**Kick-off: rack servo motor with built-in drive**

A supplier to builders of woodworking machines wants a servo motor with its drive built in and its pinion fitted. The builders bolt one to each rack axis and run one DC line past all of them, without a drive cabinet per axis. Volume is 3,000 a year.

**Ratings.** 2.39 N m at 3,000 r/min continuously (750 W), 7.1 N m for 3 s, and 4,500 r/min briefly. The pinion must bear 392 N radially and 147 N axially.

**Rack.** Straight teeth, module 1.5, 20 degrees. The pinion has 39 teeth. The rack's pitch line lies 28.8 mm from the shaft axis, and its middle 34.5 mm ahead of the mounting face. No lost motion is allowed between motor and teeth. Racks lie level, so nothing moves when power is off.

**Mounting.** IEC 60072 FT115: spigot 95 mm, four M8 threads on a 115 mm circle. The bolts come from the machine's side.

**Room from the shaft axis.** 55 mm to the sides and below, 100 mm above. Along the shaft, 125 mm behind the mounting face, cable plugs not counted, and 45 mm ahead of it. Mass under 4 kg, since one fitter holds it in place.

**Connections.** 310 V DC by a six-pole M23 cable plug. 24 V, CAN and two separate stop loops by a 15-pole D-sub. Both cables leave rearward. The supply pins must be finger-safe.

**Duty.** Air at 40 °C, wood dust and rack grease; IP55. Rated on an aluminium plate of 300 × 300 × 12 mm. The axis must know its position at switch-on, without a homing run.

**Service.** A fitter must be able to change the drive electronics without unbolting the motor and losing the rack setting.

**Our side.** We are a small electric-motor works. Our coil winder's needle is 2 mm wide, and motors are put together by hand at benches.

**Design reasoning**

**What the rack asks of the shaft**

The rated point is 2.39 N m × 314 rad/s = 751 W. On the 58.5 mm pitch circle the peak torque gives 7.1 / 0.02925 = 243 N along the rack and 88 N apart from it, together 258 N. The specified 392 N is higher, so it sizes the shaft and bearings.

A small fast motor with a reducer would save iron. Even at 3:1 it would have to turn at 13,500 r/min to give 4,500 at the pinion, and the reducer would bring play that the brief forbids. I drive the pinion directly. The racks lie level, so I leave out a brake.

**Finding room for the drive**

The drive can sit on top of the motor or behind it. Its bay and cooled cover take 36 mm, and the angled power connector stands 40 mm high with its gasket. Stacked on a body that reaches 50 mm above the axis, they would come to 126 mm against 100. Behind the motor, the same 36 mm ends 112 mm from the mounting face, with 125 allowed. So it goes behind, and the encoder sits in the same bay, ahead of the board.

**The motor itself**

A 100 mm square body takes a stator of 90 mm outside and 52 mm bore. With a 30 mm stack, the rated torque asks for a shear in the air gap of 2.39 / (2π × 0.026² × 0.03) = 19 kPa, which is ordinary. The peak asks for 56 kPa, which is high and needs a test.

I choose twelve slots and eight poles. Separately wound teeth would fill the slots better, but would give the bench twelve pieces to align in a ring. A one-piece ring suits our winder if I leave 2.4 mm between coils for its 2 mm needle. Each coil has 60 turns of 0.71 mm wire, about 0.26 ohm, and four in series make a phase. At an estimated 3.5 A the copper loses 3 × 3.5² × 1.04 = 38 W cold. The same torque per ampere puts about 260 V peak between phases at 4,500 r/min, under the 310 V supply, but without the winding's own voltage drop.

The magnets are 3.7 mm thick in the middle and 2 mm at the edges, under a 0.2 mm aramid band, with an air gap of 0.6 mm. Twelve slots and eight poles cog every 15 degrees, so I set two rows of magnets 7.5 degrees apart to oppose each other. One rotor sheet serves both rows, because half the stack is turned over.

Each motor needs 60 stator and 60 rotor sheets, 360,000 a year together, so both are stamped from 0.5 mm M400-50A. Moulded PPS caps insulate the tooth ends and aramid paper lines the slots.

**A tube between two castings**

One die-cast housing would need draft: at 1.2 degrees over 74.5 mm that is 1.6 mm a side to turn away again. I saw the body from a 6063 extrusion and bore it. It shrinks onto the stator with 0.15 mm interference. At 200 °C its bore grows by about 0.37 mm, so it drops over the cold stack. A set screw in a notch only clocks the stack.

The front flange and rear bracket are A380 die castings with turned pilots, drawn together by four M4 × 75 screws. The M8 bolts pass through the flange into 20 mm of thread in the body and clamp the flange between machine and body. No mounting load reaches the cover.

**Bearings and pinion**

The pinion's middle is 47 mm ahead of the front bearing's middle, and the bearings are 48 mm apart. So 392 N becomes 392 × 95 / 48 = 776 N at the front and 384 N at the rear. A 6004 has a dynamic rating of about 9.4 kN. Under the full radial load all the time at 3,000 r/min, that is (9,400 / 776)³ = 1,780 million turns, or about 9,900 hours. With 147 N forward and the spring's 100 N on top, the equivalent load is 0.56 × 776 + 1.7 × 247 = 855 N, and the life about 7,400 hours. The 6202 at the rear floats against a wave spring.

The front outer ring is clamped between a turned 6061 cup ring, a shim and a plate behind it. The cup ring also holds the lip seal against grease. The plate is stainless 304, because a magnetic one would be pulled by the magnets 1 mm away.

The C45 shaft sees 392 N × 47 mm = 18.4 N m at the front bearing, which is 23 MPa on 20 mm. Tripled for notches, that is still far under C45's bending fatigue strength of about 250 MPa. Its 19 mm end carries the pinion with 0.02 mm interference, and a 6 mm key tight in both keyways, so nothing can rock. A set screw standing in a flat keeps the pinion on. The teeth are 12 mm wide, and the peak force bends them with roughly 36 MPa. I hob them in C45 and induction harden them against wear. The given rack distance fixes the profile shift: 28.8 − 29.25 = −0.45 mm, or −0.3 module.

**A drive that unplugs as its cover comes off**

The board is screwed to the inside of the finned cover, and the power module lies directly on the cover's metal. If loose leads joined board and motor, a fitter would have to reach into a half-open bay. Instead, five keyed plugs stand on a moulded lead carrier and enter the board's sockets as the cover closes. Two 4 mm pins lead it on, one way round only.

The carrier stands on the stack, whose length varies, so I leave 0.6 mm before its stays reach the bracket and before the plugs bottom. The plugs still engage 4.4 mm. The carrier also shuts the leads off from the rotor and the live joints.

**Outlets and sealing**

The M23 elbow is bought. Its pins end 3 mm inside 4 mm wells, out of a finger's reach. The D-sub sits in a moulded PA6-GF30 hood on a zinc base, facing rearward. Each outlet has a flat NBR gasket. O-rings close the front, rear, cup ring and hood. The tie screws lie outside the O-rings, so their heads have sealing washers. The cover gasket is squeezed from 1 to 0.8 mm by bare metal lands, which also earth the cover.

**Order at the bench**

The stator is wound and varnished, and the body shrunk on. The rotor is built up with both bearings, flange and cup ring. The warm pinion goes on while the shaft's rear shoulder stands on an anvil, so the bearings see no force. Then the rotor enters from the front. The outlets are fitted and their leads threaded while the rear is open. Carrier, bracket, tie screws, encoder and the cover with its board follow.

**Check against the brief**

- Torque and speed: to be tested. The current is an estimate, and the peak shear is high. Before release, a field calculation must show that the iron and 310 V allow 7.1 N m and 4,500 r/min.
- 40 °C on the rating plate: to be tested. I expect about 95 W of loss and a frame at 80 to 90 °C. The drive lowers its current once the power module reaches 95 °C, so at most 5 to 15 degrees are left for it above the frame. Its heat path must be worked out first; if it needs more, the fins must grow. Metal at 80 to 90 °C also burns a hand, even through paint, and a fitter must grip the cover to change the drive. The cover's fins leave no flat for a warning, so a 25 mm hot-surface label sits on each side of the body, about 20 mm ahead of the cover. The manual gives a cooling time, which is still to be measured, and tells the builder to keep the running motor out of reach.
- 392 N and 147 N: met by calculation. A rearward push is taken by the wave spring, the front inner ring's press fit and the plate behind that bearing. The spring takes 100 N of it; the 0.01 mm press fit grips with about 1 kN.
- Rack and FT115 mounting: met, with the pinion's middle 34.5 mm ahead, a 95 mm spigot and a 115 mm bolt circle. The M8 threads start 8 mm behind the mounting face, so the machine's bolts must be that much longer.
- No lost motion: met by the pinion's 0.02 mm interference. The price is that a new pinion can't be fitted properly with the rotor in the motor.
- Room: met. 112 of 125 mm behind, 40.5 of 45 ahead, 90 of 100 above, and 50 of 55 to the sides and below.
- Mass: about 3.5 kg by estimate, under 4; to be weighed.
- Connections and finger-safe pins: met, but for the stop loops. Beside 24 V and CAN, the signal plug's seven poles leave three, and separate loops need four, so it must get an eighth. The two stop loops are to be tested.
- Position at switch-on: met by a bought absolute multi-turn encoder.
- IP55: to be tested. There are many joints, and several screw threads rely on sealant.
- Drive change in place: open. Eight screws free the cover, but its guide pins hold it for 15 mm, which takes its back to 127 mm against 125. Pins and sockets must become shorter, or the buyer must grant the room. The tape band and the rating label cross the cover's joint, so both must be cut and renewed.

design.py (build123d, millimetres) builds the pieces and their assembly, and ends with product, the parts list, where each made piece names the folder of its shop programs. Its other words: bodies: what moves as one, the first standing still; joins: how the copies of a body hold; joints: a tree, each at 0 in the pose drawn; cables: drawn only; order: each copy with the way it comes from, and how far; show: about six seconds of the product at work; stands: false if it is held, hung or bolted down; mounted: what a wall, door or bench holds; part_of: the larger machine; yearly: how many are made in a year; spec: the ratings, loads, sizes and flows of such a product; drives: what moves each axis; tools: tool points with their payload. Part 1 of 3:

FILE: design.py
"""Brushless servo motor with built-in drive and pinion: 100 flange, 2.39 N m at 3000 r/min."""

import functools
import math

from build123d import *


# Motor frame: Z runs rearward along the shaft from the flange face, Y is up, X points to the far side.

# Outside of the frame
SIDE, BEVEL = 100, 3
BODY_END = 76
SPIGOT_D, SPIGOT_H, SPIGOT_CHAMFER, BOLT_CIRCLE, BOLT_HOLE = 95, 3, 0.8, 115, 10  # IEC 60072 flange FT115
BOLT_PITCH = BOLT_CIRCLE * math.cos(math.radians(45))
BOLT_SUNK, BOLT_D, BOLT_THREAD, BOLT_DRILLED = 8, 8, 20, 23  # the machine's bolts come from the front, into threads in the body
PLATE = 1.5  # the bare flange face is a plate of its own, whose pilot lies inside the body
FLANGE_T, FLANGE_SIDE, FLANGE_CORNER, LIP_GAP = 4, 96, 8, 0.1  # inside a lip of the body the plate is thick; it seats there, and bears the tie screws' pull
LEAD_IN, SEAL_LEAD, STOCK = 0.5, 1.5, 0.5  # chamfer; taper that an O-ring or the stator passes; machining stock
EDGE_BREAK = 0.3  # on the cut edges that a hand meets
DRAFT_OUT, DRAFT_BOSS, DRAFT_IN, DRAFT_SHORT, DRAFT_LIGHT, CAST_FILLET = 1.2, 1.5, 2.5, 5, 1, 0.8
CLEAR = {2.5: 2.9, 3: 3.4, 4: 4.5}  # clearance holes
PITCH = {2.5: 0.45, 3: 0.5, 4: 0.7, 5: 0.8, 6: 1, 8: 1.25}

# Bores of the body, pilots and their O-rings
RAW_BORE, FRONT_BORE, STATOR_BORE, REAR_BORE = 86, 88, 90, 91
PILOT_PLAY = 0.06
CORD, GROOVE_W, GROOVE_DEPTH = 1.5, 2, 1.15
FRONT_PILOT, FRONT_GROOVE = (12.5, 20.5), 16.5  # along Z: from, to; middle of the groove
TIE_X, TIE_Y, TIE_LENGTH, TIE_HOLE = 41, 28.5, 75, 5
EAR_RING, EAR_R, EAR_BLEND, EAR_END, EAR_PLAY = 44.8, 4.3, 3.5, 12, 0.4
TIE_THREAD, TIE_DRILLED, TIE_SEAL = 8.2, 9.4, (7, 4.1, 1)  # the tie screws' holes lie outside the O-rings, so each head has a seal

# Top of the body
EARTH_X, EARTH_Z = 31.5, 16
EARTH_THREAD, EARTH_DRILLED = 8.5, 10
EARTH_BARS, BAR_W, BAR_DEPTH = ((4.2, 3), (6.5, 5.5), (8.8, 8)), 1, 0.3  # place along Z, length
PAD_SIDE, PAD_T, TOOTH_WASHER_T = 8, 0.5, 0.5
OUTLET_Z, ELBOW_X, HOOD_X = 53.5, -18.5, 25
OUTLET_SIDE, OUTLET_PITCH, OUTLET_HOLE = 25.7, 19.8, 3.2  # base of an M23 receptacle
OUTLET_THREAD, OUTLET_DRILLED, OUTLET_THROUGH = 5.3, 6.1, 9.5
ELBOW_WAY = 15  # the hood's way is the same
GASKET_T, GASKET_FITTED, GASKET_SIDE = 1.6, 1.3, 26.4
GASKET_HOLE, ELBOW_BUSH = 18.5, (18, 14.9, 12.6, 5.5)  # the bush's head, outside, bore and depth

# Lobed cup ring and the front bearing behind it
RING_CORE, LOBES, LOBE_AT, LOBE_R, LOBE_BLEND, RING_PLAY = 22.7, 6, 23.3, 4.9, 5, 0.15
RING_FACE, RING_T, RING_SCREW_R = -2.7, 6, 24
RING_SEAT = RING_FACE + RING_T
RING_WALL, RING_RIM_D, RING_CBORE_D, RING_CBORE = 1.1, 37.6, 6, 3.4  # the face is hollow between a lobed wall and a rim round the seal
RING_THREAD, RING_DRILLED, LONG_CBORE = 7, 8.5, 4.2
NOSE_CORD, NOSE_GROOVE, NOSE_GROOVE_W, NOSE_GROOVE_D = 1, 4.6, 1.5, 40.45  # O-ring on the ring's nose
RING_RECESS_Z, RING_HOLE = -0.3, 32
SEAL, SEAL_Z = (20, 35, 5), 0.9  # bore, outside, width
FRONT_BEARING, FRONT_BEARING_Z = (20, 42, 12, 27), 6.5  # 6004: bore, outside, width, inner ring
HUB_END = FRONT_BEARING_Z + FRONT_BEARING[2]
SEAT_PLAY = 0.01
SHIM_T, SHIM_BORE = 0.3, 35
HOLDER_T, HOLDER_D, HOLDER_BORE, HOLDER_EAR = 3, 48, 34, 3.4
FLANGE_WEB, HUB_R, HUB_BOSS, POCKET_WALL, PILOT_INSIDE = 3.5, 24.5, 3.2, 3, 41.3

# Stator
SHEET, SHEETS, STACK_Z, SHEET_CORNER = 0.5, 60, 22.5, 0.3
STACK = SHEET * SHEETS
SHRINK_FIT = 0.15  # put together with the body at 200 C; 0.07 is left at 100 C. The set screw in its notch only clocks the stack
NOTCH_W, NOTCH_FLOOR, STATOR_SCREW_Z, STATOR_SCREW_L = 4.2, 43.6, STACK_Z + STACK / 2, 6
SLOTS, STATOR_INSIDE = 12, 52
TOOTH_W, TIP_Y, YOKE_Y, SLOT_MOUTH = 7.4, 28, 39.5, 2.6
LINER, LINER_OUT = 0.25, 3  # the slot paper stands out at both ends by the creepage distance
CAP_T, CAP_WALL, CAP_R, LEG_L, LEG_DRAFT = 3.6, 1.2, 0.6, 5, 0.5
CHEEK_T, INNER_CHEEK, OUTER_CHEEK = 0.9, (6.2, 8.3), (6.5, 10.3)  # half width and height
LIP_Y = TIP_Y + CHEEK_T
NEEDLE_LANE, COIL_HEADS = 2.4, (3, 4.6)  # free between two coils for the 2 wide winding needle; height of the heads at the tip and at the yoke
TURNS, WIRE_D, TAIL_X, TAIL_Y, TAIL_END = 60, 0.71, 6.4, 36, 0.6
PCB = 1.6
STAR_Z, STAR_D, STAR_BORE, TAIL_HOLE = STACK_Z + STACK + INNER_CHEEK[1], 78, 49, 1
SENSOR, SENSOR_R, SENSOR_ANGLE, SENSOR_END = (3, 0.9, 12), 32, -45, 54  # it lies in a slot, between a coil and the wedge
SENSOR_HOLE, SENSOR_HOLE_R = 1.6, 27.8
PHASE_R, PHASE_ANGLES, PHASE_HOLE = 31, (165, 180, 195), 1.4

# Rotor
POLES, STAGGER = 8, 7.5
CORE_BORE, CORE_FLAT, CORE_NIB, CORE_HOLE, CORE_HOLE_R, CORE_FIT = 22, 21.5, 1, 5, 16, 0.04
TAB_W, TAB_AT, CORE_KEYWAY_W, CORE_KEYWAY_AT = 4.8, 9.7, 5, 9.5  # the tab lies half the stagger off a pole, and the rear half's sheets are turned over
MAGNET_W, MAGNET_R, MAGNET_EDGE, MAGNET_CROWN, MAGNET_L = 16, 25.2, 2, 12, 14.9
BAND_T = 0.2
CORE_BALANCE_HOLE = 5.3  # the hole opposite the tab is larger, and balances the core's keyway

# Shaft and pinion
SHAFT_D, SHAFT_L, CENTRE_CONE = 19, 40, 8.5  # IEC shaft end 19 k6 x 40 with a DIN 332 centre hole M6
CENTRE_THREAD, CENTRE_DRILLED, STUB_CONE, STUB_THREAD, STUB_DRILLED = 16, 20, 4, 7.5, 9
KEY_W, KEY_L, KEY_Z, KEY_SEAT, HUB_KEYWAY = 6, 32, -20, 3.5, 12.3  # DIN 6885 A 6 x 6, tight in both keyways
END_D, PINION_BORE = SHAFT_D + 0.01, SHAFT_D - 0.01  # k6 in M6: the pinion goes on warm, and has no play
BALANCE_HOLE, BALANCE_DEPTH, BALANCE_R = 5, 5.5, 20.5  # in the pinion's back, opposite the keyway's empty ends
CORE_END = STACK_Z + STACK + 1
COLLAR_D, NECK_D, BEARING_FIT, SLIP_FIT = 26, 20, 0.01, 0.02
MODULE, TEETH, SHIFT, PRESSURE_ANGLE, BACKLASH = 1.5, 39, -0.3, 20, 0.1
TIP_D = MODULE * (TEETH + 2 + 2 * SHIFT)
PINION_L, PINION_W, HUB_D, HUB_FILLET = 40.5, 12, 30, 0.8
SET_SCREW_Z, ROTOR_ANGLE = -17, 5
SET_SCREW_D, SET_SCREW_L, FLAT_W, FLAT_AT = 5, 6, 6, 8.7  # the screw stands in a flat, whose shoulders keep the pinion on

# Rear bearing and encoder
REAR_BEARING, REAR_BEARING_Z = (15, 35, 11, 21.4), 55  # 6202; its outer ring floats against the wave spring
SPRING_D, SPRING_BORE, SPRING_FITTED = 34.5, 28, 1
ENCODER_D, ENCODER_L, ENCODER_HUB, ENCODER_BORE = 35, 13, 14, 8
ENCODER_Z, WING_R, WING_T, HUB_FLOOR, STUB = 71, 25, 0.5, 2, (69, 79)

# Rear bracket: Z from the end of the body
REAR_SIDE, BAY_END = 99.6, 19.2
BAY_WALL, BRACKET_FLANGE = 4.2, 4
WEB, REAR_GROOVE, CUP_R, BOSS_R, WEB_HOLE = (-9, -6), -5, 41.7, 21, 20
TUBE_R, BOSS_POST = 7.5, 3.6
CORING_AT, CORING_D, CORING_DEPTH = (32, 45), 4.8, 14  # keeps the corners' walls even
CORNER_CORING_D, CORNER_ROOF = 10, 4  # the same from the front
WINDOWS = ((35, 11, 46, 72), (32.5, 16, 112, 129), (32.5, 11, 162, 198), (33.5, 12, 308, 356))  # for the plugs: radius, width, two angles
LUG_AT, LUG_Z, LUG_T, LUG_WASHER_T, SEAT_BOSS_D = (0, 35), -1, 0.8, 0.4, 8
LUG_MOUTH = (-8.5, 0, -3.8)  # its barrel points into the bus plug's window
PANEL_W, FLUTE_W, FLUTE_Y, FLUTE_DEPTH = 37.2, 1.8, (22, 27.5, 33), 1
STEP_W, STEP_Y, STEP_L, STEP_DEPTH = 23.6, 5.8, 7, 0.6  # a deeper field in the near side's panel
COVER_THREAD, COVER_DRILLED = 8, 9.5
LAND_AT, LAND_H = 36.5, 0.8  # corner lands: they set the gasket's squeeze, and earth the cover
RIM = BAY_END + LAND_H
TAPE_W, TAPE_T = 21.5, 0.15

# Finned cover: Z from its joint face
COVER_GASKET_T, GASKET_POST, GASKET_PLAY = 1, 4.8, 0.3
COVER_Z = BODY_END + RIM
FIN_FOOT, FIN_TOP, FIN_SLOTS, FIN_PITCH, SLOT_W, FIN_DRAFT = 5, 16, 12, 5.67, 2.3, 1.5
DOME_R, DOME_AT_SIDE, DOME_EDGE = 115, 14.7, 1.5
COVER_SCREW_X, COVER_SCREW_Y, COVER_CBORE, CORNER_POCKET = 5 * FIN_PITCH, 41, 6.5, 13.6
SIDE_SCREW_X, SIDE_SCREW_Y = 45.3, 22.4
SIDE_POST_X, SIDE_POST_W, SIDE_POST_SLANT = 42.3, 3, 35  # the flanks slant to let the tie screws pass
GUIDE_D, GUIDE_L, GUIDE_HOLE = 4, 20, 4.2  # two pins in the upper corners lead the sockets onto the plugs, one way round only
GUIDE_SEAT = GUIDE_D - 0.02  # reamed under size, so that the m6 pins stay tight in the warm cover
COVER_FLOOR, MODULE_SEAT = 2, 1.5

# Drive board: its top faces the motor, so its X is the motor's -X
BOARD_BACK = 90.8
BOARD_CORNER = ((41.4, 31), (31, 31), (31, 35), (22.5, 35), (22.5, 44))  # a quarter of the outline
BOARD_SCREW_X, BOARD_SCREW_Y, BOARD_HOLE, BOARD_BOSS = 37.5, 26, 3.2, 3.3
BOARD_THREAD, BOARD_DRILLED = 7.3, 8.2
MODULE_AT, MODULE_SIZE, MODULE_SCREW, MODULE_ACCESS = (6, -4), (22, 44.4, 5.4), 20.6, 6.5
MODULE_THREAD, MODULE_DRILLED = 5.6, 6.8
MODULE_HEIGHT, MODULE_ROW, LEAD_END = COVER_Z + MODULE_SEAT - BOARD_BACK, 12.6, 1
CONTROL_PINS = [20.85, 18.5, 14.9, 12.55, 10.2, 6.6, 4.25, 0.65, -1.7, -4.05, -7.65, -10, -13.6, -15.95, -18.3, -20.65]  # SDIP-25L
POWER_PINS = [20.6, 15.9, 11.2, 6.5, 0, -6.5, -11.2, -15.9, -20.6]
MODULE_LEADS = ((-1, CONTROL_PINS, 0.7, 1.1), (1, POWER_PINS, 1, 1.5))  # side, places, width of a lead, its hole
# Sockets: middle of the pin row, turn, pins, pitch
SOCKETS = {"Bus": ((17, 26.5), 0, 2, 7.62), "Phase": ((32, 0), 90, 3, 7.62), "Encoder": ((-32, -9.5), 90, 5, 2), "Signal": ((-18, 30), 30, 7, 2),
           "Sensor": ((-22, -22), -45, 2, 2)}
SOCKET_FLOOR, SOCKET_WALL, SOCKET_H, SOCKET_ENDS, MATED_H, PLUG_GRIP = 2, 0.6, 7, 3.9, 16.5, 0.04
POWER_SOCKET, SIGNAL_SOCKET = (8.5, 1.14, 1.7), (4.5, 0.5, 0.8)  # width, side of a pin, its hole
PLUG_EAR_AT, PLUG_EAR_T, PLUG_EAR_HOLE, PLUG_SCREW = 2.5, 1.5, 2.4, (2.2, 6.5)

# Lead carrier: a cap that shuts the winding and the rotor off from the leads, and holds each plug under its socket
DECK_Z, DECK_T, DECK_BORE, DECK_CORNER = STAR_Z + PCB + TAIL_END + 0.2, 1.2, 44.6, 2
DECK_TOP = DECK_Z + DECK_T
SKIRT_R, DECK_FOOT_R, DECK_HOLE = 41.1, 25, 2.4
SKIRT_PARTING = 2  # parting line and gate lie on the skirt's free outside, this far from the foot that seats
CARRIER_PLAY = 0.6  # stays and plugs end this short of the bracket and the sockets' floors, since the stack's length varies
TOWER_D, TOWER_PILOT, TOWER_TOP = 4.8, 1.7, BOARD_BACK - PCB - MATED_H - CARRIER_PLAY
STAY_R, STAY_D, STAY_ANGLES = 37.5, 4.4, (20, 225, 98, 147, 288)  # the stays meet the bracket when the cover is pulled off; the first two have pegs that clock the carrier
PEG_D, PEG_HOLE = 3.3, 3.4

# M23 elbow: X rearward, Z up from its base
ELBOW_BASE, ELBOW_SEAT, ELBOW_NECK_D, ELBOW_D, ELBOW_BELLY, ELBOW_TOP = 5, 4.2, 24.5, 28, 8.3, 38.7
MOUTH_Z, MOUTH_D, MOUTH_BORE, MOUTH_ROOT, MOUTH_THREAD, MOUTH_END = 26, 23, 19.6, 25.5, 33.5, 38.7
LID_SCREW_X, LID_SCREW_Y, LID_SEAT, LID_SEAM = -3.2, 11.2, 36.4, 0.3
LID_THREAD_END, LID_BOSS_D = LID_SEAT - 10, 4.5
LID_LUG, LID_LUG_Z, SEAM_X, SEAM_R, HEAD_ROOM = 8.5, 32.7, 6.2, 8, 6.4
ELBOW_SEAL_D, ELBOW_SEAL_T = 24, 0.4  # the receptacle's own seal lies in the seam
HINGE_R, HINGE_SPREAD, HINGE_POCKET = 10.6, 40, (2.2, 4.8, 1.6)
# Sections of the nose: place along X, width, height, height of the middle, corner radius
NOSE = ((0, 27.9, 30.3, 23.5, 2.6), (9, 27.8, 30.3, 23.5, 3.5), (18, 26.8, 28.8, 23.9, 7), (23, 25.2, 26.2, 25.3, 11), (MOUTH_ROOT, 24.2, 24.2, MOUTH_Z, 12))
CONTACT_COUNT, CONTACT_D, CONTACT_R, CONTACT_TAIL, CONTACT_TIP = 6, 2, 5, 14, 8.5
INSERT_X, INSERT_COLLAR, INSERT_BACK = MOUTH_ROOT + 1, 3, 7
INSERT_D, INSERT_FRONT, WELL_D, WELL_FLOOR = 16.5, 11.5, 4, 1.5  # each pin stands in a well, out of a finger's reach
FOOT_LUG, FOOT_LUG_W = ((-11, 4.5), (-14, 4.5), (-17, 7.5), (-17, 11.3), (-11, 11.3)), 2
ARROW_X, ARROW_W, ARROW_FLOOR = (16.8, 21.4), 3, 38  # shows where the cable plug's key goes

# Hood: X rearward, Z up from its base
HOOD_PLATE, HOOD_NECK_D = 2.2, 21.6
HOOD_W, HOOD_DEPTH, HOOD_BOTTOM, HOOD_TOP, HOOD_CORNER = 43, 11, 5.4, 24, 2
HOOD_CONE = ((7, 0, HOOD_NECK_D / 2), (22.8, 3.8, 4.6))  # height, middle along X, radius
WAY_CONE = ((9.8, 0, 5.3), (18.2, 2.2, 3.2))  # the same inside
HOOD_WALL, HOOD_BOSS_D, HOOD_CORING, HOOD_CORING_AT = 2, 6.2, (10, 3.2, 1), (14.6, 9)
COLLAR_OUTSIDE, COLLAR_BORE, COLLAR_TOP = 14, 7.6, 9.5
COLLAR_FLAT, COLLAR_FLAT_Z, COLLAR_PLAY = 5.5, 4.6, 0.05  # three flats above the O-ring keep the hood from turning
HOOD_SPIGOT_D, HOOD_SPIGOT_L = 12, 1  # centres the base in the body's bush
DIMPLE_D, DIMPLE_DEPTH, DIMPLE_Y, DIMPLE_Z = 1, 0.5, 17.6, 13.4
HOOD_SCREW_Z, HOOD_SCREW_SEAT, HOOD_WASHER = 6.4, 11.5, (6, 2.7, 0.5)
HOOD_BUSH = (9, 6.8, 5.6, COLLAR_TOP + 1)  # head, outside, bore, height; its head is shut in between collar and hood
DSUB_Z, DSUB_PITCH, DSUB_CUTOUT, DSUB_PILOT = 17.2, 33.3, (27.8, 10.8, 1.5), 2.4  # DA-15, IEC 60807
DSUB_FLANGE, DSUB_ROWS, DSUB_PIN_PITCH, DSUB_TAIL = (39.2, 12.5, 1), ((8, 1.42), (7, -1.42)), 2.74, 5
DSUB_SEAL_T, DSUB_SEAL_FITTED, JACK_POST = 0.8, 0.6, (4.75, 5, 2.9, 8)  # the post's hexagon, height, stud and its length

# Leads: cut to length, since they stay where they are when the cover comes off
POWER_WIRE, SIGNAL_CABLE, ENCODER_CABLE, SENSOR_LEAD = 1.8, 1.8, 2.4, 0.9

# Labels: width, height, corner radius, middle across and along the motor
LABEL_T = 0.1
SERIAL_LABEL, WARNING_LABEL = (22.5, 50.5, 2, -3.3, 40.8), (15.5, 15, 0.3, -1.3, 8)
RATING_LABEL, TEST_LABEL = (27, 19.5, 0.3, 0, 91.3), (10.5, 10.5, 5.2, -1.2, 22.3)
HEAT_LABEL = (25, 25, 2, 25, 62)  # on both sides of the body, at the end toward the hot cover

UP = (Align.CENTER, Align.CENTER, Align.MIN)
DOWN = (Align.CENTER, Align.CENTER, Align.MAX)


def lean(height, angle):
    return height * math.tan(math.radians(angle))


def polar(r, angle):
    return r * math.cos(math.radians(angle)), r * math.sin(math.radians(angle))


def four(x, y):
    return [(x, y), (-x, y), (-x, -y), (x, -y)]


BOLTS = four(BOLT_PITCH / 2, BOLT_PITCH / 2)
TIES = four(TIE_X, TIE_Y)
COVER_SCREWS = four(COVER_SCREW_X, COVER_SCREW_Y) + four(SIDE_SCREW_X, SIDE_SCREW_Y)
GUIDES = BOLTS[:2]
STAYS = [polar(STAY_R, angle) for angle in STAY_ANGLES]
PEGS = STAYS[:2]
PHASE_LEADS = [polar(PHASE_R, angle) for angle in PHASE_ANGLES]
SENSOR_WAY = polar(SENSOR_HOLE_R, SENSOR_ANGLE)
BOARD_SCREWS = four(BOARD_SCREW_X, BOARD_SCREW_Y)
OUTLET_SCREWS = four(OUTLET_PITCH / 2, OUTLET_PITCH / 2)
OUTLET_HOLES = [(x + dx, OUTLET_Z + dz) for x in (ELBOW_X, HOOD_X) for dx, dz in OUTLET_SCREWS]
THROUGH_OUTLET_HOLES = [(x, z) for x, z in OUTLET_HOLES if ELBOW_X < x < HOOD_X]
BLIND_OUTLET_HOLES = [place for place in OUTLET_HOLES if place not in THROUGH_OUTLET_HOLES]
RING_SCREWS = [polar(RING_SCREW_R, (k + 0.5) * 360 / LOBES) for k in range(LOBES)]
LONG_RING_SCREWS = RING_SCREWS[1::3]
SHORT_RING_SCREWS = [place for place in RING_SCREWS if place not in LONG_RING_SCREWS]
LID_SCREWS = [(LID_SCREW_X, LID_SCREW_Y), (LID_SCREW_X, -LID_SCREW_Y)]
CONTACTS = [polar(CONTACT_R, (k + 0.5) * 360 / CONTACT_COUNT) for k in range(CONTACT_COUNT)]
WING_SCREWS = [(0, WING_R), (0, -WING_R)]
MODULE_SCREWS = [(-MODULE_AT[0], MODULE_AT[1] + way * MODULE_SCREW) for way in (1, -1)]
TOOTH_ANGLES = [k * 360 / SLOTS for k in range(SLOTS)]


# ---------------------------------------------------------------- shared sketches and features

def square(side, bevel=BEVEL):
    with BuildSketch() as s:
        Rectangle(side, side)
        chamfer(s.vertices(), bevel)
    return s.sketch


def all_round(quarter, radius):
    """The corners (x, y, radius) of an outline that is symmetric about both axes, from its first quarter."""
    upper = [*quarter, *[(-x, y) for x, y in reversed(quarter)]]
    return [(way * x, way * y, radius) for way in (1, -1) for x, y in upper]


def turned(corners, angle):
    c, s = polar(1, angle)
    return [(x * c - y * s, x * s + y * c, radius) for x, y, radius in corners]


def rounded(corners):
    with BuildSketch() as s:
        Polygon(*[(x, y) for x, y, radius in corners], align=None)
        for size in {radius for x, y, radius in corners} - {0}:
            fillet([s.vertices().sort_by_distance((x, y, 0))[0] for x, y, radius in corners if radius == size], size)
    return s.sketch


def discs(places, d):
    with BuildSketch() as s:
        with Locations(*places):
            Circle(d / 2)
    return s.sketch


def half_section(points, radii=()):
    """A section to revolve about Z from (radius, z) corners; radii: (corner's index, fillet radius)."""
    with BuildSketch() as s:
        Polygon(*points, align=None)
        for k, r in radii:
            fillet(s.vertices().sort_by_distance((*points[k], 0))[0], r)
    return Plane.XZ * s.sketch


def slab(x, y, width, height, radius=0.0):
    with BuildSketch() as s:
        with Locations((x, y)):
            RectangleRounded(width, height, radius) if radius else Rectangle(width, height)
    return s.sketch


def prism(sketch, z0, z1, draft=0, mode=Mode.ADD):
    """Extrudes a sketch from z0 to z1; with draft it narrows toward z1."""
    if z1 < z0:
        sketch = mirror(sketch, Plane.XY, mode=Mode.PRIVATE)
    extrude(Pos(0, 0, z0) * sketch, amount=abs(z1 - z0), dir=(0, 0, math.copysign(1, z1 - z0)), taper=draft, mode=mode)


def tapped(d, thread, drilled):
    """A blind tapped hole that runs down from z = 0, with a flat drilled end."""
    core = (d - PITCH[d]) / 2
    with BuildPart() as p:
        revolve(half_section([(0, 0), (d / 2, 0), (d / 2, -thread), (core, -thread), (core, -drilled), (0, -drilled)]), Axis.Z)
    return p.part


def lobed(grow=0.0):
    with BuildSketch() as s:
        Circle(RING_CORE + grow)
        with PolarLocations(LOBE_AT, LOBES, 180 / LOBES):
            Circle(LOBE_R + grow)
        fillet([v for v in s.vertices() if abs(math.hypot(v.X, v.Y) - RING_CORE - grow) < 0.01 and abs(v.Y) > 0.01], max(LOBE_BLEND - grow, 1))
    return s.sketch


def eared(grow=0.0):
    """The flange's ring with its four ears for the tie screws."""
    with BuildSketch() as s:
        Circle(EAR_RING + grow)
        for x, y in TIES:
            with Locations(Pos(x, y) * Rot(0, 0, math.degrees(math.atan2(y, x))) * Pos(-5, 0)):
                SlotCenterToCenter(10, 2 * (EAR_R + grow))
        fillet([v for v in s.vertices() if abs(math.hypot(v.X, v.Y) - EAR_RING - grow) < 0.01 and abs(v.Y) > 0.01], EAR_BLEND - grow)
    return s.sketch


def flange_seat(grow=0.0):
    return slab(0, 0, FLANGE_SIDE + 2 * grow, FLANGE_SIDE + 2 * grow, FLANGE_CORNER + grow)


def bay_corners(post=BOSS_POST):
    """The room for the drive, between the corners and the posts for the cover's screws."""
    wall, tube, more = REAR_SIDE / 2 - BAY_WALL, BOLT_PITCH / 2 - TUBE_R, post - BOSS_POST
    face, top = SIDE_POST_X - more, (SIDE_POST_W + more) / 2
    foot = top + lean(wall - face, SIDE_POST_SLANT)
    return all_round([(wall, SIDE_SCREW_Y - foot), (face, SIDE_SCREW_Y - top), (face, SIDE_SCREW_Y + top), (wall, SIDE_SCREW_Y + foot), (wall, tube), (tube, tube),
                      (tube, COVER_SCREW_Y - post), (COVER_SCREW_X - post, COVER_SCREW_Y - post), (COVER_SCREW_X - post, wall)], 1.4)


def cross_corners(half, arm):
    """A square with its corners cut out."""
    return all_round([(half, arm), (arm, arm), (arm, half)], 0)


def bay(grow=0.0):
    with BuildSketch() as s:
        add(rounded(bay_corners()))
        if grow:
            offset(amount=grow)
    return s.sketch


def ring(outside, bore, height):
    with BuildPart() as p:
        with BuildSketch():
            Circle(outside / 2)
            Circle(bore / 2, mode=Mode.SUBTRACT)
        extrude(amount=height)
    return p.part


def top_face(x, z):
    """A place on the body's top, with Z out of it and X rearward."""
    return Location(Plane((x, SIDE / 2, z), x_dir=(0, 0, 1), z_dir=(0, 1, 0)))


# ---------------------------------------------------------------- frame

def make_body():
    front, stator, rear = FRONT_BORE / 2, STATOR_BORE / 2, REAR_BORE / 2
    step, seat_end = FRONT_PILOT[0], STACK_Z + STACK
    with BuildPart() as p:
        prism(square(SIDE), PLATE, BODY_END)
        chamfer(p.edges().group_by(Axis.Z)[-1], EDGE_BREAK)
        prism(discs(BOLTS, BOLT_HOLE), PLATE, BOLT_SUNK, mode=Mode.SUBTRACT)
        with Locations(*[Pos(x, y, BOLT_SUNK) * Rot(180, 0, 0) for x, y in BOLTS]):
            add(tapped(BOLT_D, BOLT_THREAD, BOLT_DRILLED), mode=Mode.SUBTRACT)
        prism(discs(TIES, TIE_HOLE), PLATE, BODY_END, mode=Mode.SUBTRACT)
        revolve(half_section([(0, step), (front + LEAD_IN, step), (front, step + LEAD_IN), (front, STACK_Z), (stator, STACK_Z), (stator, seat_end),
                              (rear, seat_end + SEAL_LEAD), (rear, BODY_END - SEAL_LEAD), (rear + LEAD_IN, BODY_END), (0, BODY_END)]), Axis.Z, mode=Mode.SUBTRACT)
        prism(flange_seat(EAR_PLAY), PLATE, FLANGE_T, mode=Mode.SUBTRACT)
        prism(eared(EAR_PLAY), FLANGE_T, step, mode=Mode.SUBTRACT)
        with Locations(top_face(ELBOW_X, OUTLET_Z), top_face(HOOD_X, OUTLET_Z)):
            Cylinder(ELBOW_WAY / 2, SIDE / 4, align=DOWN, mode=Mode.SUBTRACT)
        with Locations(*[top_face(*place) for place in BLIND_OUTLET_HOLES]):
            add(tapped(3, OUTLET_THREAD, OUTLET_DRILLED), mode=Mode.SUBTRACT)
        with Locations(*[top_face(*place) for place in THROUGH_OUTLET_HOLES]):
            Cylinder(3 / 2, OUTLET_THROUGH, align=DOWN, mode=Mode.SUBTRACT)
        with Locations(Rot(0, 0, 180) * top_face(0, STATOR_SCREW_Z)):
            Cylinder(4 / 2, SIDE / 4, align=DOWN, mode=Mode.SUBTRACT)
        for x in (EARTH_X, -EARTH_X):
            with Locations(top_face(x, EARTH_Z)):
                add(tapped(4, EARTH_THREAD, EARTH_DRILLED), mode=Mode.SUBTRACT)
            for z, length in EARTH_BARS:
                with BuildSketch(top_face(x, z)):
                    SlotOverall(length, BAR_W, rotation=90)
                extrude(amount=-BAR_DEPTH, mode=Mode.SUBTRACT)
    return p.part


@functools.cache
def flange_casting():
    face, floor, back = -SPIGOT_H - STOCK, FLANGE_WEB - SPIGOT_H, PLATE + STOCK
    rim, hub, bore = FRONT_PILOT[1] + STOCK, HUB_END + STOCK, FRONT_BEARING[1] / 2 - STOCK
    inside = PILOT_INSIDE - lean(rim - floor, DRAFT_BOSS)
    with BuildPart() as p:
        prism(square(SIDE), -STOCK, back)
        prism(discs([(0, 0)], SPIGOT_D + 3 * STOCK), -STOCK, face, 3)
        prism(flange_seat(STOCK), back, FLANGE_T + STOCK, DRAFT_SHORT)
        prism(eared(-0.1), FLANGE_T + STOCK, EAR_END, DRAFT_BOSS)
        prism(discs([(0, 0)], FRONT_BORE + 0.8), EAR_END, rim, DRAFT_OUT)
        revolve(half_section([(0, floor), (inside, floor), (PILOT_INSIDE, rim), (0, rim)], [(1, 1.5)]), Axis.Z, mode=Mode.SUBTRACT)
        prism(lobed(POCKET_WALL), floor, RING_SEAT + POCKET_WALL, DRAFT_IN)
        prism(discs([(0, 0)], 2 * (HUB_R + lean(hub - floor, DRAFT_BOSS))), floor, hub, DRAFT_BOSS)
        prism(discs(RING_SCREWS, 2 * (HUB_BOSS + lean(hub - floor, DRAFT_BOSS))), floor, hub, DRAFT_BOSS)
        prism(lobed(-0.2), face, RING_SEAT - STOCK, 4, Mode.SUBTRACT)
        revolve(half_section([(0, face), (bore - 0.7, face), (bore - 0.7, RING_SEAT - STOCK), (bore, hub), (0, hub)]), Axis.Z, mode=Mode.SUBTRACT)
    return p.part


def make_front_flange():
    spigot, pilot, bore = SPIGOT_D / 2, (FRONT_BORE - PILOT_PLAY) / 2, (FRONT_BEARING[1] + SEAT_PLAY) / 2
    start, end = FRONT_PILOT
    root, g0, g1 = FRONT_BORE / 2 - GROOVE_DEPTH, FRONT_GROOVE - GROOVE_W / 2, FRONT_GROOVE + GROOVE_W / 2
    with BuildPart() as p:
        add(flange_casting())
        revolve(half_section([(0, -SPIGOT_H), (spigot - SPIGOT_CHAMFER, -SPIGOT_H), (spigot, SPIGOT_CHAMFER - SPIGOT_H), (spigot, 0), (SIDE, 0), (SIDE, -10), (0, -10)]), Axis.Z, mode=Mode.SUBTRACT)
        revolve(half_section([(pilot, start), (pilot, g0), (root, g0), (root, g1), (pilot, g1), (pilot, end - 1), (pilot - LEAD_IN, end),
                              (PILOT_INSIDE - 1, end), (PILOT_INSIDE - 1, HUB_END), (bore + LEAD_IN, HUB_END), (bore, HUB_END - LEAD_IN),
                              (bore, RING_SEAT + LEAD_IN), (bore + LEAD_IN, RING_SEAT), (0, RING_SEAT), (0, end + 5), (SIDE, end + 5), (SIDE, start)]), Axis.Z, mode=Mode.SUBTRACT)
        prism(square(2 * SIDE) - eared(), FLANGE_T, FLANGE_T + 1, mode=Mode.SUBTRACT)
        prism(square(2 * SIDE) - flange_seat(), PLATE - LIP_GAP, FLANGE_T, mode=Mode.SUBTRACT)
        prism(lobed(RING_PLAY), -SPIGOT_H, RING_SEAT, mode=Mode.SUBTRACT)
        prism(discs(BOLTS, BOLT_HOLE), 0, FLANGE_T, mode=Mode.SUBTRACT)
        chamfer([e for e in p.edges().filter_by_position(Axis.Z, -0.01, 0.01) if (e @ 0.5).length > spigot + 1], EDGE_BREAK)
        prism(discs(LONG_RING_SCREWS, CLEAR[3]), RING_SEAT, HUB_END, mode=Mode.SUBTRACT)
        with Locations(*[Pos(x, y, RING_SEAT) * Rot(180, 0, 0) for x, y in SHORT_RING_SCREWS]):
            add(tapped(3, RING_THREAD, RING_DRILLED), mode=Mode.SUBTRACT)
        with Locations(*[(x, y, EAR_END) for x, y in TIES]):
            add(tapped(4, TIE_THREAD, TIE_DRILLED), mode=Mode.SUBTRACT)
    return p.part


def make_cup_ring():
    nose, end, seat = (FRONT_BEARING[1] - PILOT_PLAY) / 2, FRONT_BEARING_Z - SHIM_T, SEAL[1] / 2
    root, g0, g1 = NOSE_GROOVE_D / 2, NOSE_GROOVE - NOSE_GROOVE_W / 2, NOSE_GROOVE + NOSE_GROOVE_W / 2
    with BuildPart() as p:
        prism(lobed(), RING_FACE, RING_SEAT)
        revolve(half_section([(0, RING_SEAT), (nose, RING_SEAT), (nose, g0), (root, g0), (root, g1), (nose, g1), (nose, end - LEAD_IN), (nose - LEAD_IN, end), (0, end)]), Axis.Z)
        prism(lobed(-RING_WALL), RING_FACE, RING_FACE + RING_CBORE, mode=Mode.SUBTRACT)
        prism(discs([(0, 0)], RING_RIM_D), RING_RECESS_Z, RING_SEAT)
        revolve(half_section([(0, RING_FACE), (RING_HOLE / 2, RING_FACE), (RING_HOLE / 2, SEAL_Z), (seat, SEAL_Z), (seat, end - LEAD_IN), (seat + LEAD_IN, end), (0, end)]),
                Axis.Z, mode=Mode.SUBTRACT)
        for places, sunk in ((SHORT_RING_SCREWS, RING_CBORE), (LONG_RING_SCREWS, LONG_CBORE)):
            with Locations(*[Pos(x, y, RING_FACE) * Rot(180, 0, 0) for x, y in places]):
                CounterBoreHole(CLEAR[3] / 2, RING_CBORE_D / 2, sunk, RING_T)
    return p.part


def make_shim():
    return ring(FRONT_BEARING[1] - 0.4, SHIM_BORE, SHIM_T)


def holder_outline():
    with BuildSketch() as s:
        Circle(HOLDER_D / 2)
        with Locations(*LONG_RING_SCREWS):
            Circle(HOLDER_EAR)
        fillet([v for v in s.vertices() if abs(v.Y) > 10 and abs(math.hypot(v.X, v.Y) - HOLDER_D / 2) < 0.01], 3)
    return s.sketch


def make_holding_plate():
    with BuildPart() as p:
        prism(holder_outline(), 0, HOLDER_T)
        Hole(HOLDER_BORE / 2)
        with Locations(*LONG_RING_SCREWS):
            Hole(3 / 2)
    return p.part


def bracket_outline():
    """The rim's outline, with a sunk panel and six flutes on either side."""
    with BuildSketch() as s:
        add(square(REAR_SIDE))
        with GridLocations(REAR_SIDE, 0, 2, 1):
            Rectangle(2 * FLUTE_DEPTH, PANEL_W, mode=Mode.SUBTRACT)
        with Locations(*[place for y in FLUTE_Y for place in four(REAR_SIDE / 2, y)]):
            Rectangle(2 * FLUTE_DEPTH, FLUTE_W, mode=Mode.SUBTRACT)
    return s.sketch


def window_outline():
    with BuildSketch() as s:
        for radius, width, start, end in WINDOWS:
            SlotArc(Edge.make_three_point_arc(*[(*polar(radius, a), 0) for a in (start, (start + end) / 2, end)]), width)
    return s.sketch


@functools.cache
def bracket_casting():
    front, back = WEB
    rim, nose = RIM + STOCK, REAR_BEARING_Z - BODY_END
    bore, pilot = REAR_BEARING[1] / 2 - STOCK, REAR_BORE / 2 + STOCK
    with BuildPart() as p:
        prism(bracket_outline(), rim, -STOCK, DRAFT_OUT)
        revolve(half_section([(0, 0), (pilot + 0.1, 0), (pilot - 0.2, front), (BOSS_R + 0.5, front), (BOSS_R, nose), (bore, nose),
                              (bore - 0.6, front - STOCK), (0, front - STOCK)], [(3, 1.5), (6, 1)]), Axis.Z)
        prism(bay(), rim, BRACKET_FLANGE, DRAFT_IN, Mode.SUBTRACT)
        revolve(half_section([(0, back), (CUP_R, back), (CUP_R + 0.6, BRACKET_FLANGE), (0, BRACKET_FLANGE)], [(1, 1)]), Axis.Z, mode=Mode.SUBTRACT)
        prism(discs(WING_SCREWS, SEAT_BOSS_D), back, ENCODER_Z - BODY_END + STOCK, DRAFT_SHORT)
        prism(discs([LUG_AT], SEAT_BOSS_D), back, LUG_Z + STOCK, DRAFT_IN)
        prism(window_outline(), back, front, DRAFT_SHORT, Mode.SUBTRACT)
        prism(discs([(0, 0)], WEB_HOLE), back, front - STOCK, DRAFT_SHORT, Mode.SUBTRACT)
        prism(discs(BOLTS, CORNER_CORING_D), -STOCK, RIM - CORNER_ROOF, DRAFT_IN, Mode.SUBTRACT)
        prism(slab(-REAR_SIDE / 2, STEP_Y, 2 * (FLUTE_DEPTH + lean(rim + STOCK, DRAFT_OUT) + STEP_DEPTH), STEP_W), -STOCK, STEP_L, DRAFT_OUT, Mode.SUBTRACT)
        prism(discs(four(*CORING_AT), CORING_D), rim, rim - CORING_DEPTH, DRAFT_IN, Mode.SUBTRACT)
    return p.part


def make_rear_bracket():
    front, nose = WEB[0], REAR_BEARING_Z - BODY_END
    pilot, bore = (REAR_BORE - PILOT_PLAY) / 2, (REAR_BEARING[1] + 2 * SEAT_PLAY) / 2
    root, g0, g1 = REAR_BORE / 2 - GROOVE_DEPTH, REAR_GROOVE - GROOVE_W / 2, REAR_GROOVE + GROOVE_W / 2
    with BuildPart() as p:
        add(bracket_casting())
        revolve(half_section([(SIDE, 0), (pilot, 0), (pilot, g1), (root, g1), (root, g0), (pilot, g0), (pilot, front + 1), (pilot - LEAD_IN, front),
                              (SIDE, front)]), Axis.Z, mode=Mode.SUBTRACT)
        revolve(half_section([(0, front), (bore, front), (bore, nose + LEAD_IN), (bore + LEAD_IN, nose), (0, nose)]), Axis.Z, mode=Mode.SUBTRACT)
        prism(square(2 * SIDE), RIM, RIM + 1, mode=Mode.SUBTRACT)
        prism(rounded(cross_corners(SIDE, LAND_AT)), BAY_END, RIM, mode=Mode.SUBTRACT)
        prism(discs(GUIDES, GUIDE_HOLE), 0, RIM, mode=Mode.SUBTRACT)
        prism(discs(GUIDES, GUIDE_HOLE + 2 * LEAD_IN), RIM, RIM - 2 * LEAD_IN, 45, Mode.SUBTRACT)
        prism(discs(PEGS, PEG_HOLE), *WEB, mode=Mode.SUBTRACT)
        prism(discs(TIES, CLEAR[4]), 0, BRACKET_FLANGE, mode=Mode.SUBTRACT)
        for places, seat in ((WING_SCREWS, ENCODER_Z - BODY_END), ([LUG_AT], LUG_Z)):
            prism(discs(places, SEAT_BOSS_D + 2), seat, seat + 1, mode=Mode.SUBTRACT)
            prism(discs(places, 3), front - 1, seat, mode=Mode.SUBTRACT)
        with Locations(*[(x, y, BAY_END) for x, y in COVER_SCREWS]):
            add(tapped(3, COVER_THREAD, COVER_DRILLED), mode=Mode.SUBTRACT)
    return p.part


def gasket_corners():
    return cross_corners(REAR_SIDE / 2 - 0.1, LAND_AT - GASKET_PLAY)


def make_cover_gasket():
    with BuildPart() as p:
        prism(rounded(gasket_corners()) - rounded(bay_corners(GASKET_POST)), 0, COVER_GASKET_T)
        prism(discs(COVER_SCREWS, CLEAR[3]), 0, COVER_GASKET_T, mode=Mode.SUBTRACT)
    return p.part


@functools.cache
def cover_casting():
    centre = DOME_AT_SIDE - math.sqrt(DOME_R ** 2 - (SIDE / 2) ** 2)
    seat = BOARD_BACK - COVER_Z - STOCK
    with BuildPart() as p:
        prism(square(REAR_SIDE), -STOCK, FIN_TOP, DRAFT_OUT)
        with Locations((0, 0, centre)):
            Sphere(DOME_R, rotation=(0, 90, 0), mode=Mode.INTERSECT)
        fillet([e for e in p.faces().filter_by(GeomType.SPHERE).edges() if e.center().Z < FIN_TOP - 0.1], DOME_EDGE)
        for plane in (Plane.XZ, Plane.YZ):
            with BuildSketch(plane) as slots:
                with Locations((0, FIN_FOOT)), GridLocations(FIN_PITCH, 0, FIN_SLOTS, 1):
                    flare = SLOT_W / 2 + lean(FIN_TOP, FIN_DRAFT)
                    Polygon((-SLOT_W / 2, 0), (SLOT_W / 2, 0), (flare, FIN_TOP), (-flare, FIN_TOP), align=None)
                fillet(slots.vertices().group_by(Axis.Y)[0], CAST_FILLET)
            extrude(amount=SIDE, both=True, mode=Mode.SUBTRACT)
        prism(discs(BOLTS, CORNER_POCKET), FIN_FOOT, FIN_TOP, -DRAFT_IN, Mode.SUBTRACT)
        for place in MODULE_SCREWS:  # their bosses reach from pin to pin
            x, y = [FIN_PITCH * round(value / FIN_PITCH) for value in place]
            prism(slab(x, y, 2 * FIN_PITCH, 2 * FIN_PITCH), COVER_FLOOR, MODULE_SEAT + MODULE_DRILLED + 1, DRAFT_IN)
        prism(bay(-0.7), COVER_FLOOR, -STOCK, -DRAFT_SHORT, Mode.SUBTRACT)
        prism(slab(-MODULE_AT[0], MODULE_AT[1], MODULE_SIZE[0] + 1, MODULE_SIZE[1] + 3, 2), COVER_FLOOR, MODULE_SEAT - STOCK, DRAFT_SHORT)
        prism(discs(BOARD_SCREWS, 2 * (BOARD_BOSS + lean(COVER_FLOOR - seat, DRAFT_IN))), COVER_FLOOR, seat, DRAFT_IN)
    return p.part


def make_cover():
    seat = BOARD_BACK - COVER_Z
    with BuildPart() as p:
        add(cover_casting())
        prism(square(2 * SIDE) - bay(-1), -1, 0, mode=Mode.SUBTRACT)
        prism(discs(BOARD_SCREWS, 10), seat - 1, seat, mode=Mode.SUBTRACT)
        prism(discs(GUIDES, GUIDE_SEAT), 0, FIN_FOOT, mode=Mode.SUBTRACT)
        with Locations((-MODULE_AT[0], MODULE_AT[1], MODULE_SEAT)):
            Box(MODULE_SIZE[0] + 4, MODULE_SIZE[1] + 6, 1, align=DOWN, mode=Mode.SUBTRACT)
        with Locations(*[(x, y, FIN_TOP) for x, y in COVER_SCREWS]):
            CounterBoreHole(CLEAR[3] / 2, COVER_CBORE / 2, FIN_TOP - FIN_FOOT + STOCK, FIN_TOP)
        with Locations(*[Pos(x, y, seat) * Rot(180, 0, 0) for x, y in BOARD_SCREWS]):
            add(tapped(3, BOARD_THREAD, BOARD_DRILLED), mode=Mode.SUBTRACT)
        with Locations(*[Pos(x, y, MODULE_SEAT) * Rot(180, 0, 0) for x, y in MODULE_SCREWS]):
            add(tapped(3, MODULE_THREAD, MODULE_DRILLED), mode=Mode.SUBTRACT)
    return p.part


def make_tape():
    rim = RIM + STOCK
    with BuildPart() as p:
        for side, mode in ((REAR_SIDE + 2 * TAPE_T, Mode.ADD), (REAR_SIDE, Mode.SUBTRACT)):
            prism(square(side), rim, 0, DRAFT_OUT, mode)
            prism(square(side), rim, TAPE_W, mode=mode)
    return p.part


def make_label(width, height, radius, *place):
    with BuildPart() as p:
        with BuildSketch():
            RectangleRounded(height, width, radius)
        extrude(amount=LABEL_T)
    return p.part


# ---------------------------------------------------------------- stator

def slot_corners():
    """One slot between two teeth, about the X axis."""
    half = 180 / SLOTS
    mouth = (TIP_Y - SLOT_MOUTH / 2 * math.sin(math.radians(half))) / math.cos(math.radians(half))
    flank = [(STATOR_INSIDE / 2 - 1, -SLOT_MOUTH / 2, SHEET_CORNER), (mouth, -SLOT_MOUTH / 2, SHEET_CORNER),
             *turned([(TIP_Y, TOOTH_W / 2, SHEET_CORNER), (YOKE_Y, TOOTH_W / 2, SHEET_CORNER)], -half)]
    return [*flank, (YOKE_Y / math.cos(math.radians(half)), 0, SHEET_CORNER), *[(x, -y, radius) for x, y, radius in reversed(flank)]]


def notch_corners():
    """The notch behind the lowest tooth."""
    half, outside = NOTCH_W / 2, STATOR_BORE / 2 + 0.7
    return [(-half, -outside, SHEET_CORNER), (half, -outside, SHEET_CORNER), (half, -NOTCH_FLOOR, SHEET_CORNER), (-half, -NOTCH_FLOOR, SHEET_CORNER)]


def make_stator_sheet():
    with BuildPart() as p:
        with BuildSketch():
            Circle((STATOR_BORE + SHRINK_FIT) / 2)
            Circle(STATOR_INSIDE / 2, mode=Mode.SUBTRACT)
            with PolarLocations(0, SLOTS, 180 / SLOTS):
                add(rounded(slot_corners()), mode=Mode.SUBTRACT)
            add(rounded(notch_corners()), mode=Mode.SUBTRACT)
        extrude(amount=SHEET)
    return p.part


def to_middle(y, short=0.0):
    """How far the slot's middle, or a line short of it, lies from a tooth's middle."""
    return lean(y, 180 / SLOTS) - short / math.cos(math.radians(180 / SLOTS))


def half_slot(corners):
    """A section in one half of the slot about the X axis, from corners along and across its tooth."""
    return rounded(turned(corners, -180 / SLOTS))


def make_slot_liner():
    """One folded paper round the whole slot. Its back runs on behind the coils' heads; z = 0 is the middle of the stack."""
    x0, x1, lip, floor = TOOTH_W / 2, TOOTH_W / 2 + LINER, to_middle(LIP_Y, NEEDLE_LANE / 2), YOKE_Y - LINER
    back = [(YOKE_Y, to_middle(YOKE_Y), 0), (floor, to_middle(floor), 0), (floor, x1, 0)]
    with BuildPart() as p:
        for corners, out in (([*back, (LIP_Y + LINER, x1, 0), (LIP_Y + LINER, lip, 0), (LIP_Y, lip, 0), (LIP_Y, x0, LINER), (YOKE_Y, x0, LINER)], LINER_OUT),
                             ([*back, (YOKE_Y, x1, 0)], OUTER_CHEEK[1])):
            prism(half_slot(corners), -STACK / 2 - out, STACK / 2 + out)
        mirror(about=Plane.XZ)
    return p.part


def make_slot_wedge():
    """A paper folded to a T: its arms lap the liner's lips and shut the slot, and its double stem parts the two phases."""
    x, y0, y1, floor = TOOTH_W / 2 + LINER, LIP_Y + LINER, LIP_Y + 2 * LINER, YOKE_Y - LINER
    with BuildPart() as p:
        prism(half_slot([(y0, to_middle(y0), 0), (y0, x, 0), (y1, x, 0), (y1, to_middle(y1, LINER), 0), (floor, to_middle(floor, LINER), 0), (floor, to_middle(floor), 0)]),
              -STACK / 2 - LINER_OUT, STACK / 2 + LINER_OUT)
        mirror(about=Plane.XZ)
    return p.part

def make_insulator():
    """A closed cap for a tooth's end, with two cheeks and two legs: z = 0 lies on the stack's end, and the tooth points along -Y."""
    foot, top = TOOTH_W / 2, TOOTH_W / 2 - lean(CAP_T, DRAFT_LIGHT)
    with BuildSketch() as leg:
        Polygon((foot, TIP_Y), (INNER_CHEEK[0], TIP_Y), (INNER_CHEEK[0], LIP_Y), (foot, LIP_Y), align=None)
        chamfer(leg.vertices().sort_by_distance((foot, TIP_Y, 0))[0], SHEET_CORNER)
    with BuildPart() as p:
        prism(leg.sketch, 0, -LEG_L, LEG_DRAFT)
        mirror(about=Plane.YZ)
        with BuildSketch(Plane.XZ.offset(-YOKE_Y - CHEEK_T / 2)):
            add(rounded([(-foot, 0, 0), (foot, 0, 0), (top, CAP_T, CAP_R), (-top, CAP_T, CAP_R)]))
        extrude(amount=YOKE_Y - TIP_Y)
        for (half, height), y in ((INNER_CHEEK, TIP_Y), (OUTER_CHEEK, YOKE_Y)):
            prism(slab(0, y + CHEEK_T / 2, 2 * half, CHEEK_T), 0, height, LEG_DRAFT)
        prism(slab(0, (LIP_Y + YOKE_Y) / 2, TOOTH_W - 2 * CAP_WALL, YOKE_Y - LIP_Y - CAP_WALL / 2, 0.5), 0, CAP_T - CAP_WALL, DRAFT_LIGHT, Mode.SUBTRACT)
    return p.part


def make_coil():
    """One tooth's coil, with both ends led rearward; z = 0 is the middle of the stack."""
    length = STACK + 2 * CAP_T
    with BuildPart() as p:  # its turns as one solid
        for y, head in zip((LIP_Y + 2 * LINER, YOKE_Y - LINER), COIL_HEADS):
            with BuildSketch(Plane.XZ.offset(-y)):
                RectangleRounded(2 * to_middle(y, NEEDLE_LANE / 2), length + 2 * head, 4)
        loft()
        with BuildSketch(Plane.XZ):
            RectangleRounded(TOOTH_W + 2 * LINER, length, CAP_R)
        extrude(amount=-SIDE, mode=Mode.SUBTRACT)
        prism(discs([(TAIL_X, TAIL_Y), (-TAIL_X, TAIL_Y)], WIRE_D), 0, STACK / 2 + INNER_CHEEK[1] + PCB + TAIL_END)
    return p.part


def make_winding_sensor():
    with BuildPart() as p:
        Box(*SENSOR, align=DOWN)
    return p.part


def coil_ends():
    """For each tooth, where its coil's two ends come through the connection board."""
    r, spread = math.hypot(TAIL_X, TAIL_Y), math.degrees(math.atan2(TAIL_X, TAIL_Y))
    return [(r, angle - spread, angle + spread) for angle in TOOTH_ANGLES]


def make_connection_board():
    with BuildPart() as p:
        add(ring(STAR_D, STAR_BORE, PCB))
        prism(discs([polar(r, a) for r, *angles in coil_ends() for a in angles], TAIL_HOLE), 0, PCB, mode=Mode.SUBTRACT)
        prism(discs(PHASE_LEADS, PHASE_HOLE) + discs([SENSOR_WAY], SENSOR_HOLE), 0, PCB, mode=Mode.SUBTRACT)
    return p.part


def make_lead_carrier():
    """Its skirt stands on the stack and its foot ring on the connection board; the towers carry the plugs."""
    foot, stop, bore, outside = STACK_Z + STACK, BODY_END + WEB[0] - CARRIER_PLAY, DECK_BORE / 2, SKIRT_R + DECK_T
    flare, board = lean(DECK_Z - foot, DRAFT_LIGHT), STAR_Z + PCB
    towers = [place for name in SOCKETS for place in plug_screws(name)]
    with BuildPart() as p:
        revolve(half_section([(SKIRT_R, DECK_Z), (SKIRT_R + flare, foot), (outside + flare - lean(SKIRT_PARTING, DRAFT_LIGHT), foot), (outside + flare, foot + SKIRT_PARTING),
                              (outside, DECK_TOP), (bore, DECK_TOP), (bore, DECK_Z), (DECK_FOOT_R, DECK_Z), (DECK_FOOT_R, board), (DECK_FOOT_R + 1, board),
                              (DECK_FOOT_R + 1, DECK_Z)], [(0, DECK_CORNER - DECK_T), (4, DECK_CORNER)]), Axis.Z)
        prism(discs(towers, TOWER_D + 2 * lean(TOWER_TOP - DECK_TOP, DRAFT_LIGHT)), DECK_TOP, TOWER_TOP, DRAFT_LIGHT)
        prism(discs(towers, TOWER_PILOT), TOWER_TOP - PLUG_SCREW[1], TOWER_TOP, mode=Mode.SUBTRACT)
        prism(discs(STAYS, STAY_D), DECK_TOP, stop, DRAFT_LIGHT)
        prism(discs(PEGS, PEG_D), stop, BODY_END + WEB[1])
        chamfer(p.edges(Select.LAST).group_by(Axis.Z)[-1], LEAD_IN)
        prism(discs([*PHASE_LEADS, SENSOR_WAY], DECK_HOLE), DECK_Z, DECK_TOP, mode=Mode.SUBTRACT)
    return p.part


# ---------------------------------------------------------------- rotor

def make_shaft():
    end, front, core, rear, stub = END_D / 2, (FRONT_BEARING[0] + BEARING_FIT) / 2, (CORE_BORE + CORE_FIT) / 2, \
        (REAR_BEARING[0] + BEARING_FIT) / 2, (ENCODER_BORE - SLIP_FIT) / 2
    c = LEAD_IN
    with BuildPart() as p:
        revolve(half_section([(0, -SHAFT_L), (end - c, -SHAFT_L), (end, c - SHAFT_L), (end, 0), (front - 0.2, 0), (front, 0.6), (front, HUB_END),
                              (COLLAR_D / 2, HUB_END), (COLLAR_D / 2, STACK_Z), (core, STACK_Z), (core, CORE_END - 1), (core - 0.3, CORE_END),
                              (NECK_D / 2, CORE_END), (NECK_D / 2, REAR_BEARING_Z), (rear, REAR_BEARING_Z), (rear, STUB[0] - c), (rear - c, STUB[0]),
                              (stub, STUB[0]), (stub, STUB[1] - c), (stub - c, STUB[1]), (0, STUB[1])]), Axis.Z)
        with Locations(Pos(0, 0, -SHAFT_L) * Rot(180, 0, 0)):
            add(tapped(6, CENTRE_THREAD, CENTRE_DRILLED), mode=Mode.SUBTRACT)
            Cone(0, CENTRE_CONE / 2, CENTRE_CONE / 2 / math.tan(math.radians(30)), align=DOWN, mode=Mode.SUBTRACT)
        with Locations((0, 0, STUB[1])):
            add(tapped(3, STUB_THREAD, STUB_DRILLED), mode=Mode.SUBTRACT)
            Cone(0, STUB_CONE / 2, STUB_CONE / 2 / math.tan(math.radians(30)), align=DOWN, mode=Mode.SUBTRACT)
        with BuildSketch(Plane.YZ.offset(SHAFT_D / 2 - KEY_SEAT)):
            with Locations((0, KEY_Z)):
                SlotOverall(KEY_L, KEY_W, rotation=90)
        extrude(amount=KEY_W, mode=Mode.SUBTRACT)
        with BuildSketch(Plane.YZ.offset(CORE_KEYWAY_AT)):
            with Locations((0, (STACK_Z + REAR_BEARING_Z) / 2)):
                SlotCenterToCenter(REAR_BEARING_Z - STACK_Z, CORE_KEYWAY_W, rotation=90)
        extrude(amount=KEY_W, mode=Mode.SUBTRACT)
        with Locations((0, FLAT_AT, SET_SCREW_Z)):
            Box(SHAFT_D, SHAFT_D, FLAT_W, align=(Align.CENTER, Align.MIN, Align.CENTER), mode=Mode.SUBTRACT)
    return p.part


def make_key():
    with BuildPart() as p:
        with BuildSketch(Plane.YZ):
            SlotOverall(KEY_L, KEY_W, rotation=90)
        extrude(amount=KEY_W)
    return p.part


def rotor_corners():
    """Eight flats for the magnets, with a nib between each two."""
    half, nib = MAGNET_W / 2 + SHEET_CORNER, CORE_FLAT + CORE_NIB
    flat = [(nib, -half, SHEET_CORNER), (CORE_FLAT, -half, SHEET_CORNER), (CORE_FLAT, half, SHEET_CORNER), (nib, half, SHEET_CORNER)]
    return [corner for k in range(POLES) for corner in turned(flat, k * 360 / POLES + STAGGER / 2)]


def make_rotor_sheet():
    with BuildPart() as p:
        with BuildSketch():
            add(rounded(rotor_corners()))
            Circle(CORE_BORE / 2, mode=Mode.SUBTRACT)
            add(slab(TAB_AT + 1, 0, 2, TAB_W, SHEET_CORNER))
            with PolarLocations(CORE_HOLE_R, POLES, STAGGER / 2):
                Circle(CORE_HOLE / 2, mode=Mode.SUBTRACT)
            with Locations(polar(CORE_HOLE_R, 180 + STAGGER / 2)):
                Circle(CORE_BALANCE_HOLE / 2, mode=Mode.SUBTRACT)
        extrude(amount=SHEET)
    return p.part


def make_magnet():
    """A loaf with thin edges, for a sine-shaped field."""
    half, edge = MAGNET_W / 2, CORE_FLAT + MAGNET_EDGE
    with BuildPart() as p:
        with BuildSketch():
            with BuildLine():
                crown = CenterArc((0, 0), MAGNET_R, -MAGNET_CROWN, 2 * MAGNET_CROWN)
                TangentArc(crown @ 1, (edge, half), tangent=crown % 1)
                TangentArc(crown @ 0, (edge, -half), tangent=-(crown % 0))
                Polyline((edge, half), (CORE_FLAT, half), (CORE_FLAT, -half), (edge, -half))
            make_face()
        extrude(amount=MAGNET_L)
    return p.part


def make_rotor_band():
    return ring(2 * (MAGNET_R + BAND_T), 2 * MAGNET_R, STACK)


def tooth_gap():
    """The involute gap between two teeth, about the X axis."""
    pitch = MODULE * TEETH / 2
    base, root = pitch * math.cos(math.radians(PRESSURE_ANGLE)), pitch + (SHIFT - 1.25) * MODULE
    width = math.pi * MODULE / 2 + BACKLASH - 2 * lean(SHIFT * MODULE, PRESSURE_ANGLE)
    involute = lambda r: math.tan(a := math.acos(min(base / r, 1))) - a
    half = lambda r: math.degrees(width / 2 / pitch + involute(r) - involute(pitch))
    radii = [root + 0.5 + k * (2.25 * MODULE - 0.3) / 4 for k in range(5)]
    with BuildSketch() as s:
        with BuildLine():
            upper, lower = [Spline(*[polar(r, way * half(r)) for r in radii]) for way in (1, -1)]
            foot = [polar(root, way * (half(radii[0]) - 0.9)) for way in (1, -1)]
            TangentArc(upper @ 0, foot[0], tangent=-(upper % 0))
            TangentArc(lower @ 0, foot[1], tangent=-(lower % 0))
            Line(*foot)
            Line(upper @ 1, lower @ 1)
        make_face()
    return s.sketch


def make_pinion():
    tip, hub, bore, c = TIP_D / 2, HUB_D / 2, PINION_BORE / 2, LEAD_IN
    front, back = -PINION_L, PINION_W - PINION_L
    with BuildPart() as p:
        revolve(half_section([(bore + c, front), (tip - c, front), (tip, front + c), (tip, back - c), (tip - c, back), (hub, back), (hub, -c), (hub - c, 0),
                              (bore, 0), (bore, front + c)], [(5, HUB_FILLET)]), Axis.Z)
        with BuildSketch(Plane.XY.offset(front)):
            with PolarLocations(0, TEETH):
                add(tooth_gap())
        extrude(amount=PINION_W, mode=Mode.SUBTRACT)
        Box(HUB_KEYWAY, KEY_W, PINION_L, align=(Align.MIN, Align.CENTER, Align.MAX), mode=Mode.SUBTRACT)  # the broached keyway opens at the front face
        with Locations(Pos(0, 0, SET_SCREW_Z) * Rot(-90, 0, 0)):
            Cylinder(SET_SCREW_D / 2, HUB_D, align=UP, mode=Mode.SUBTRACT)
        prism(discs([(-BALANCE_R, 0)], BALANCE_HOLE), back - BALANCE_DEPTH, back, mode=Mode.SUBTRACT)
    return p.part


# ---------------------------------------------------------------- drive

def board_outline():
    return rounded(all_round(BOARD_CORNER, 1.5))
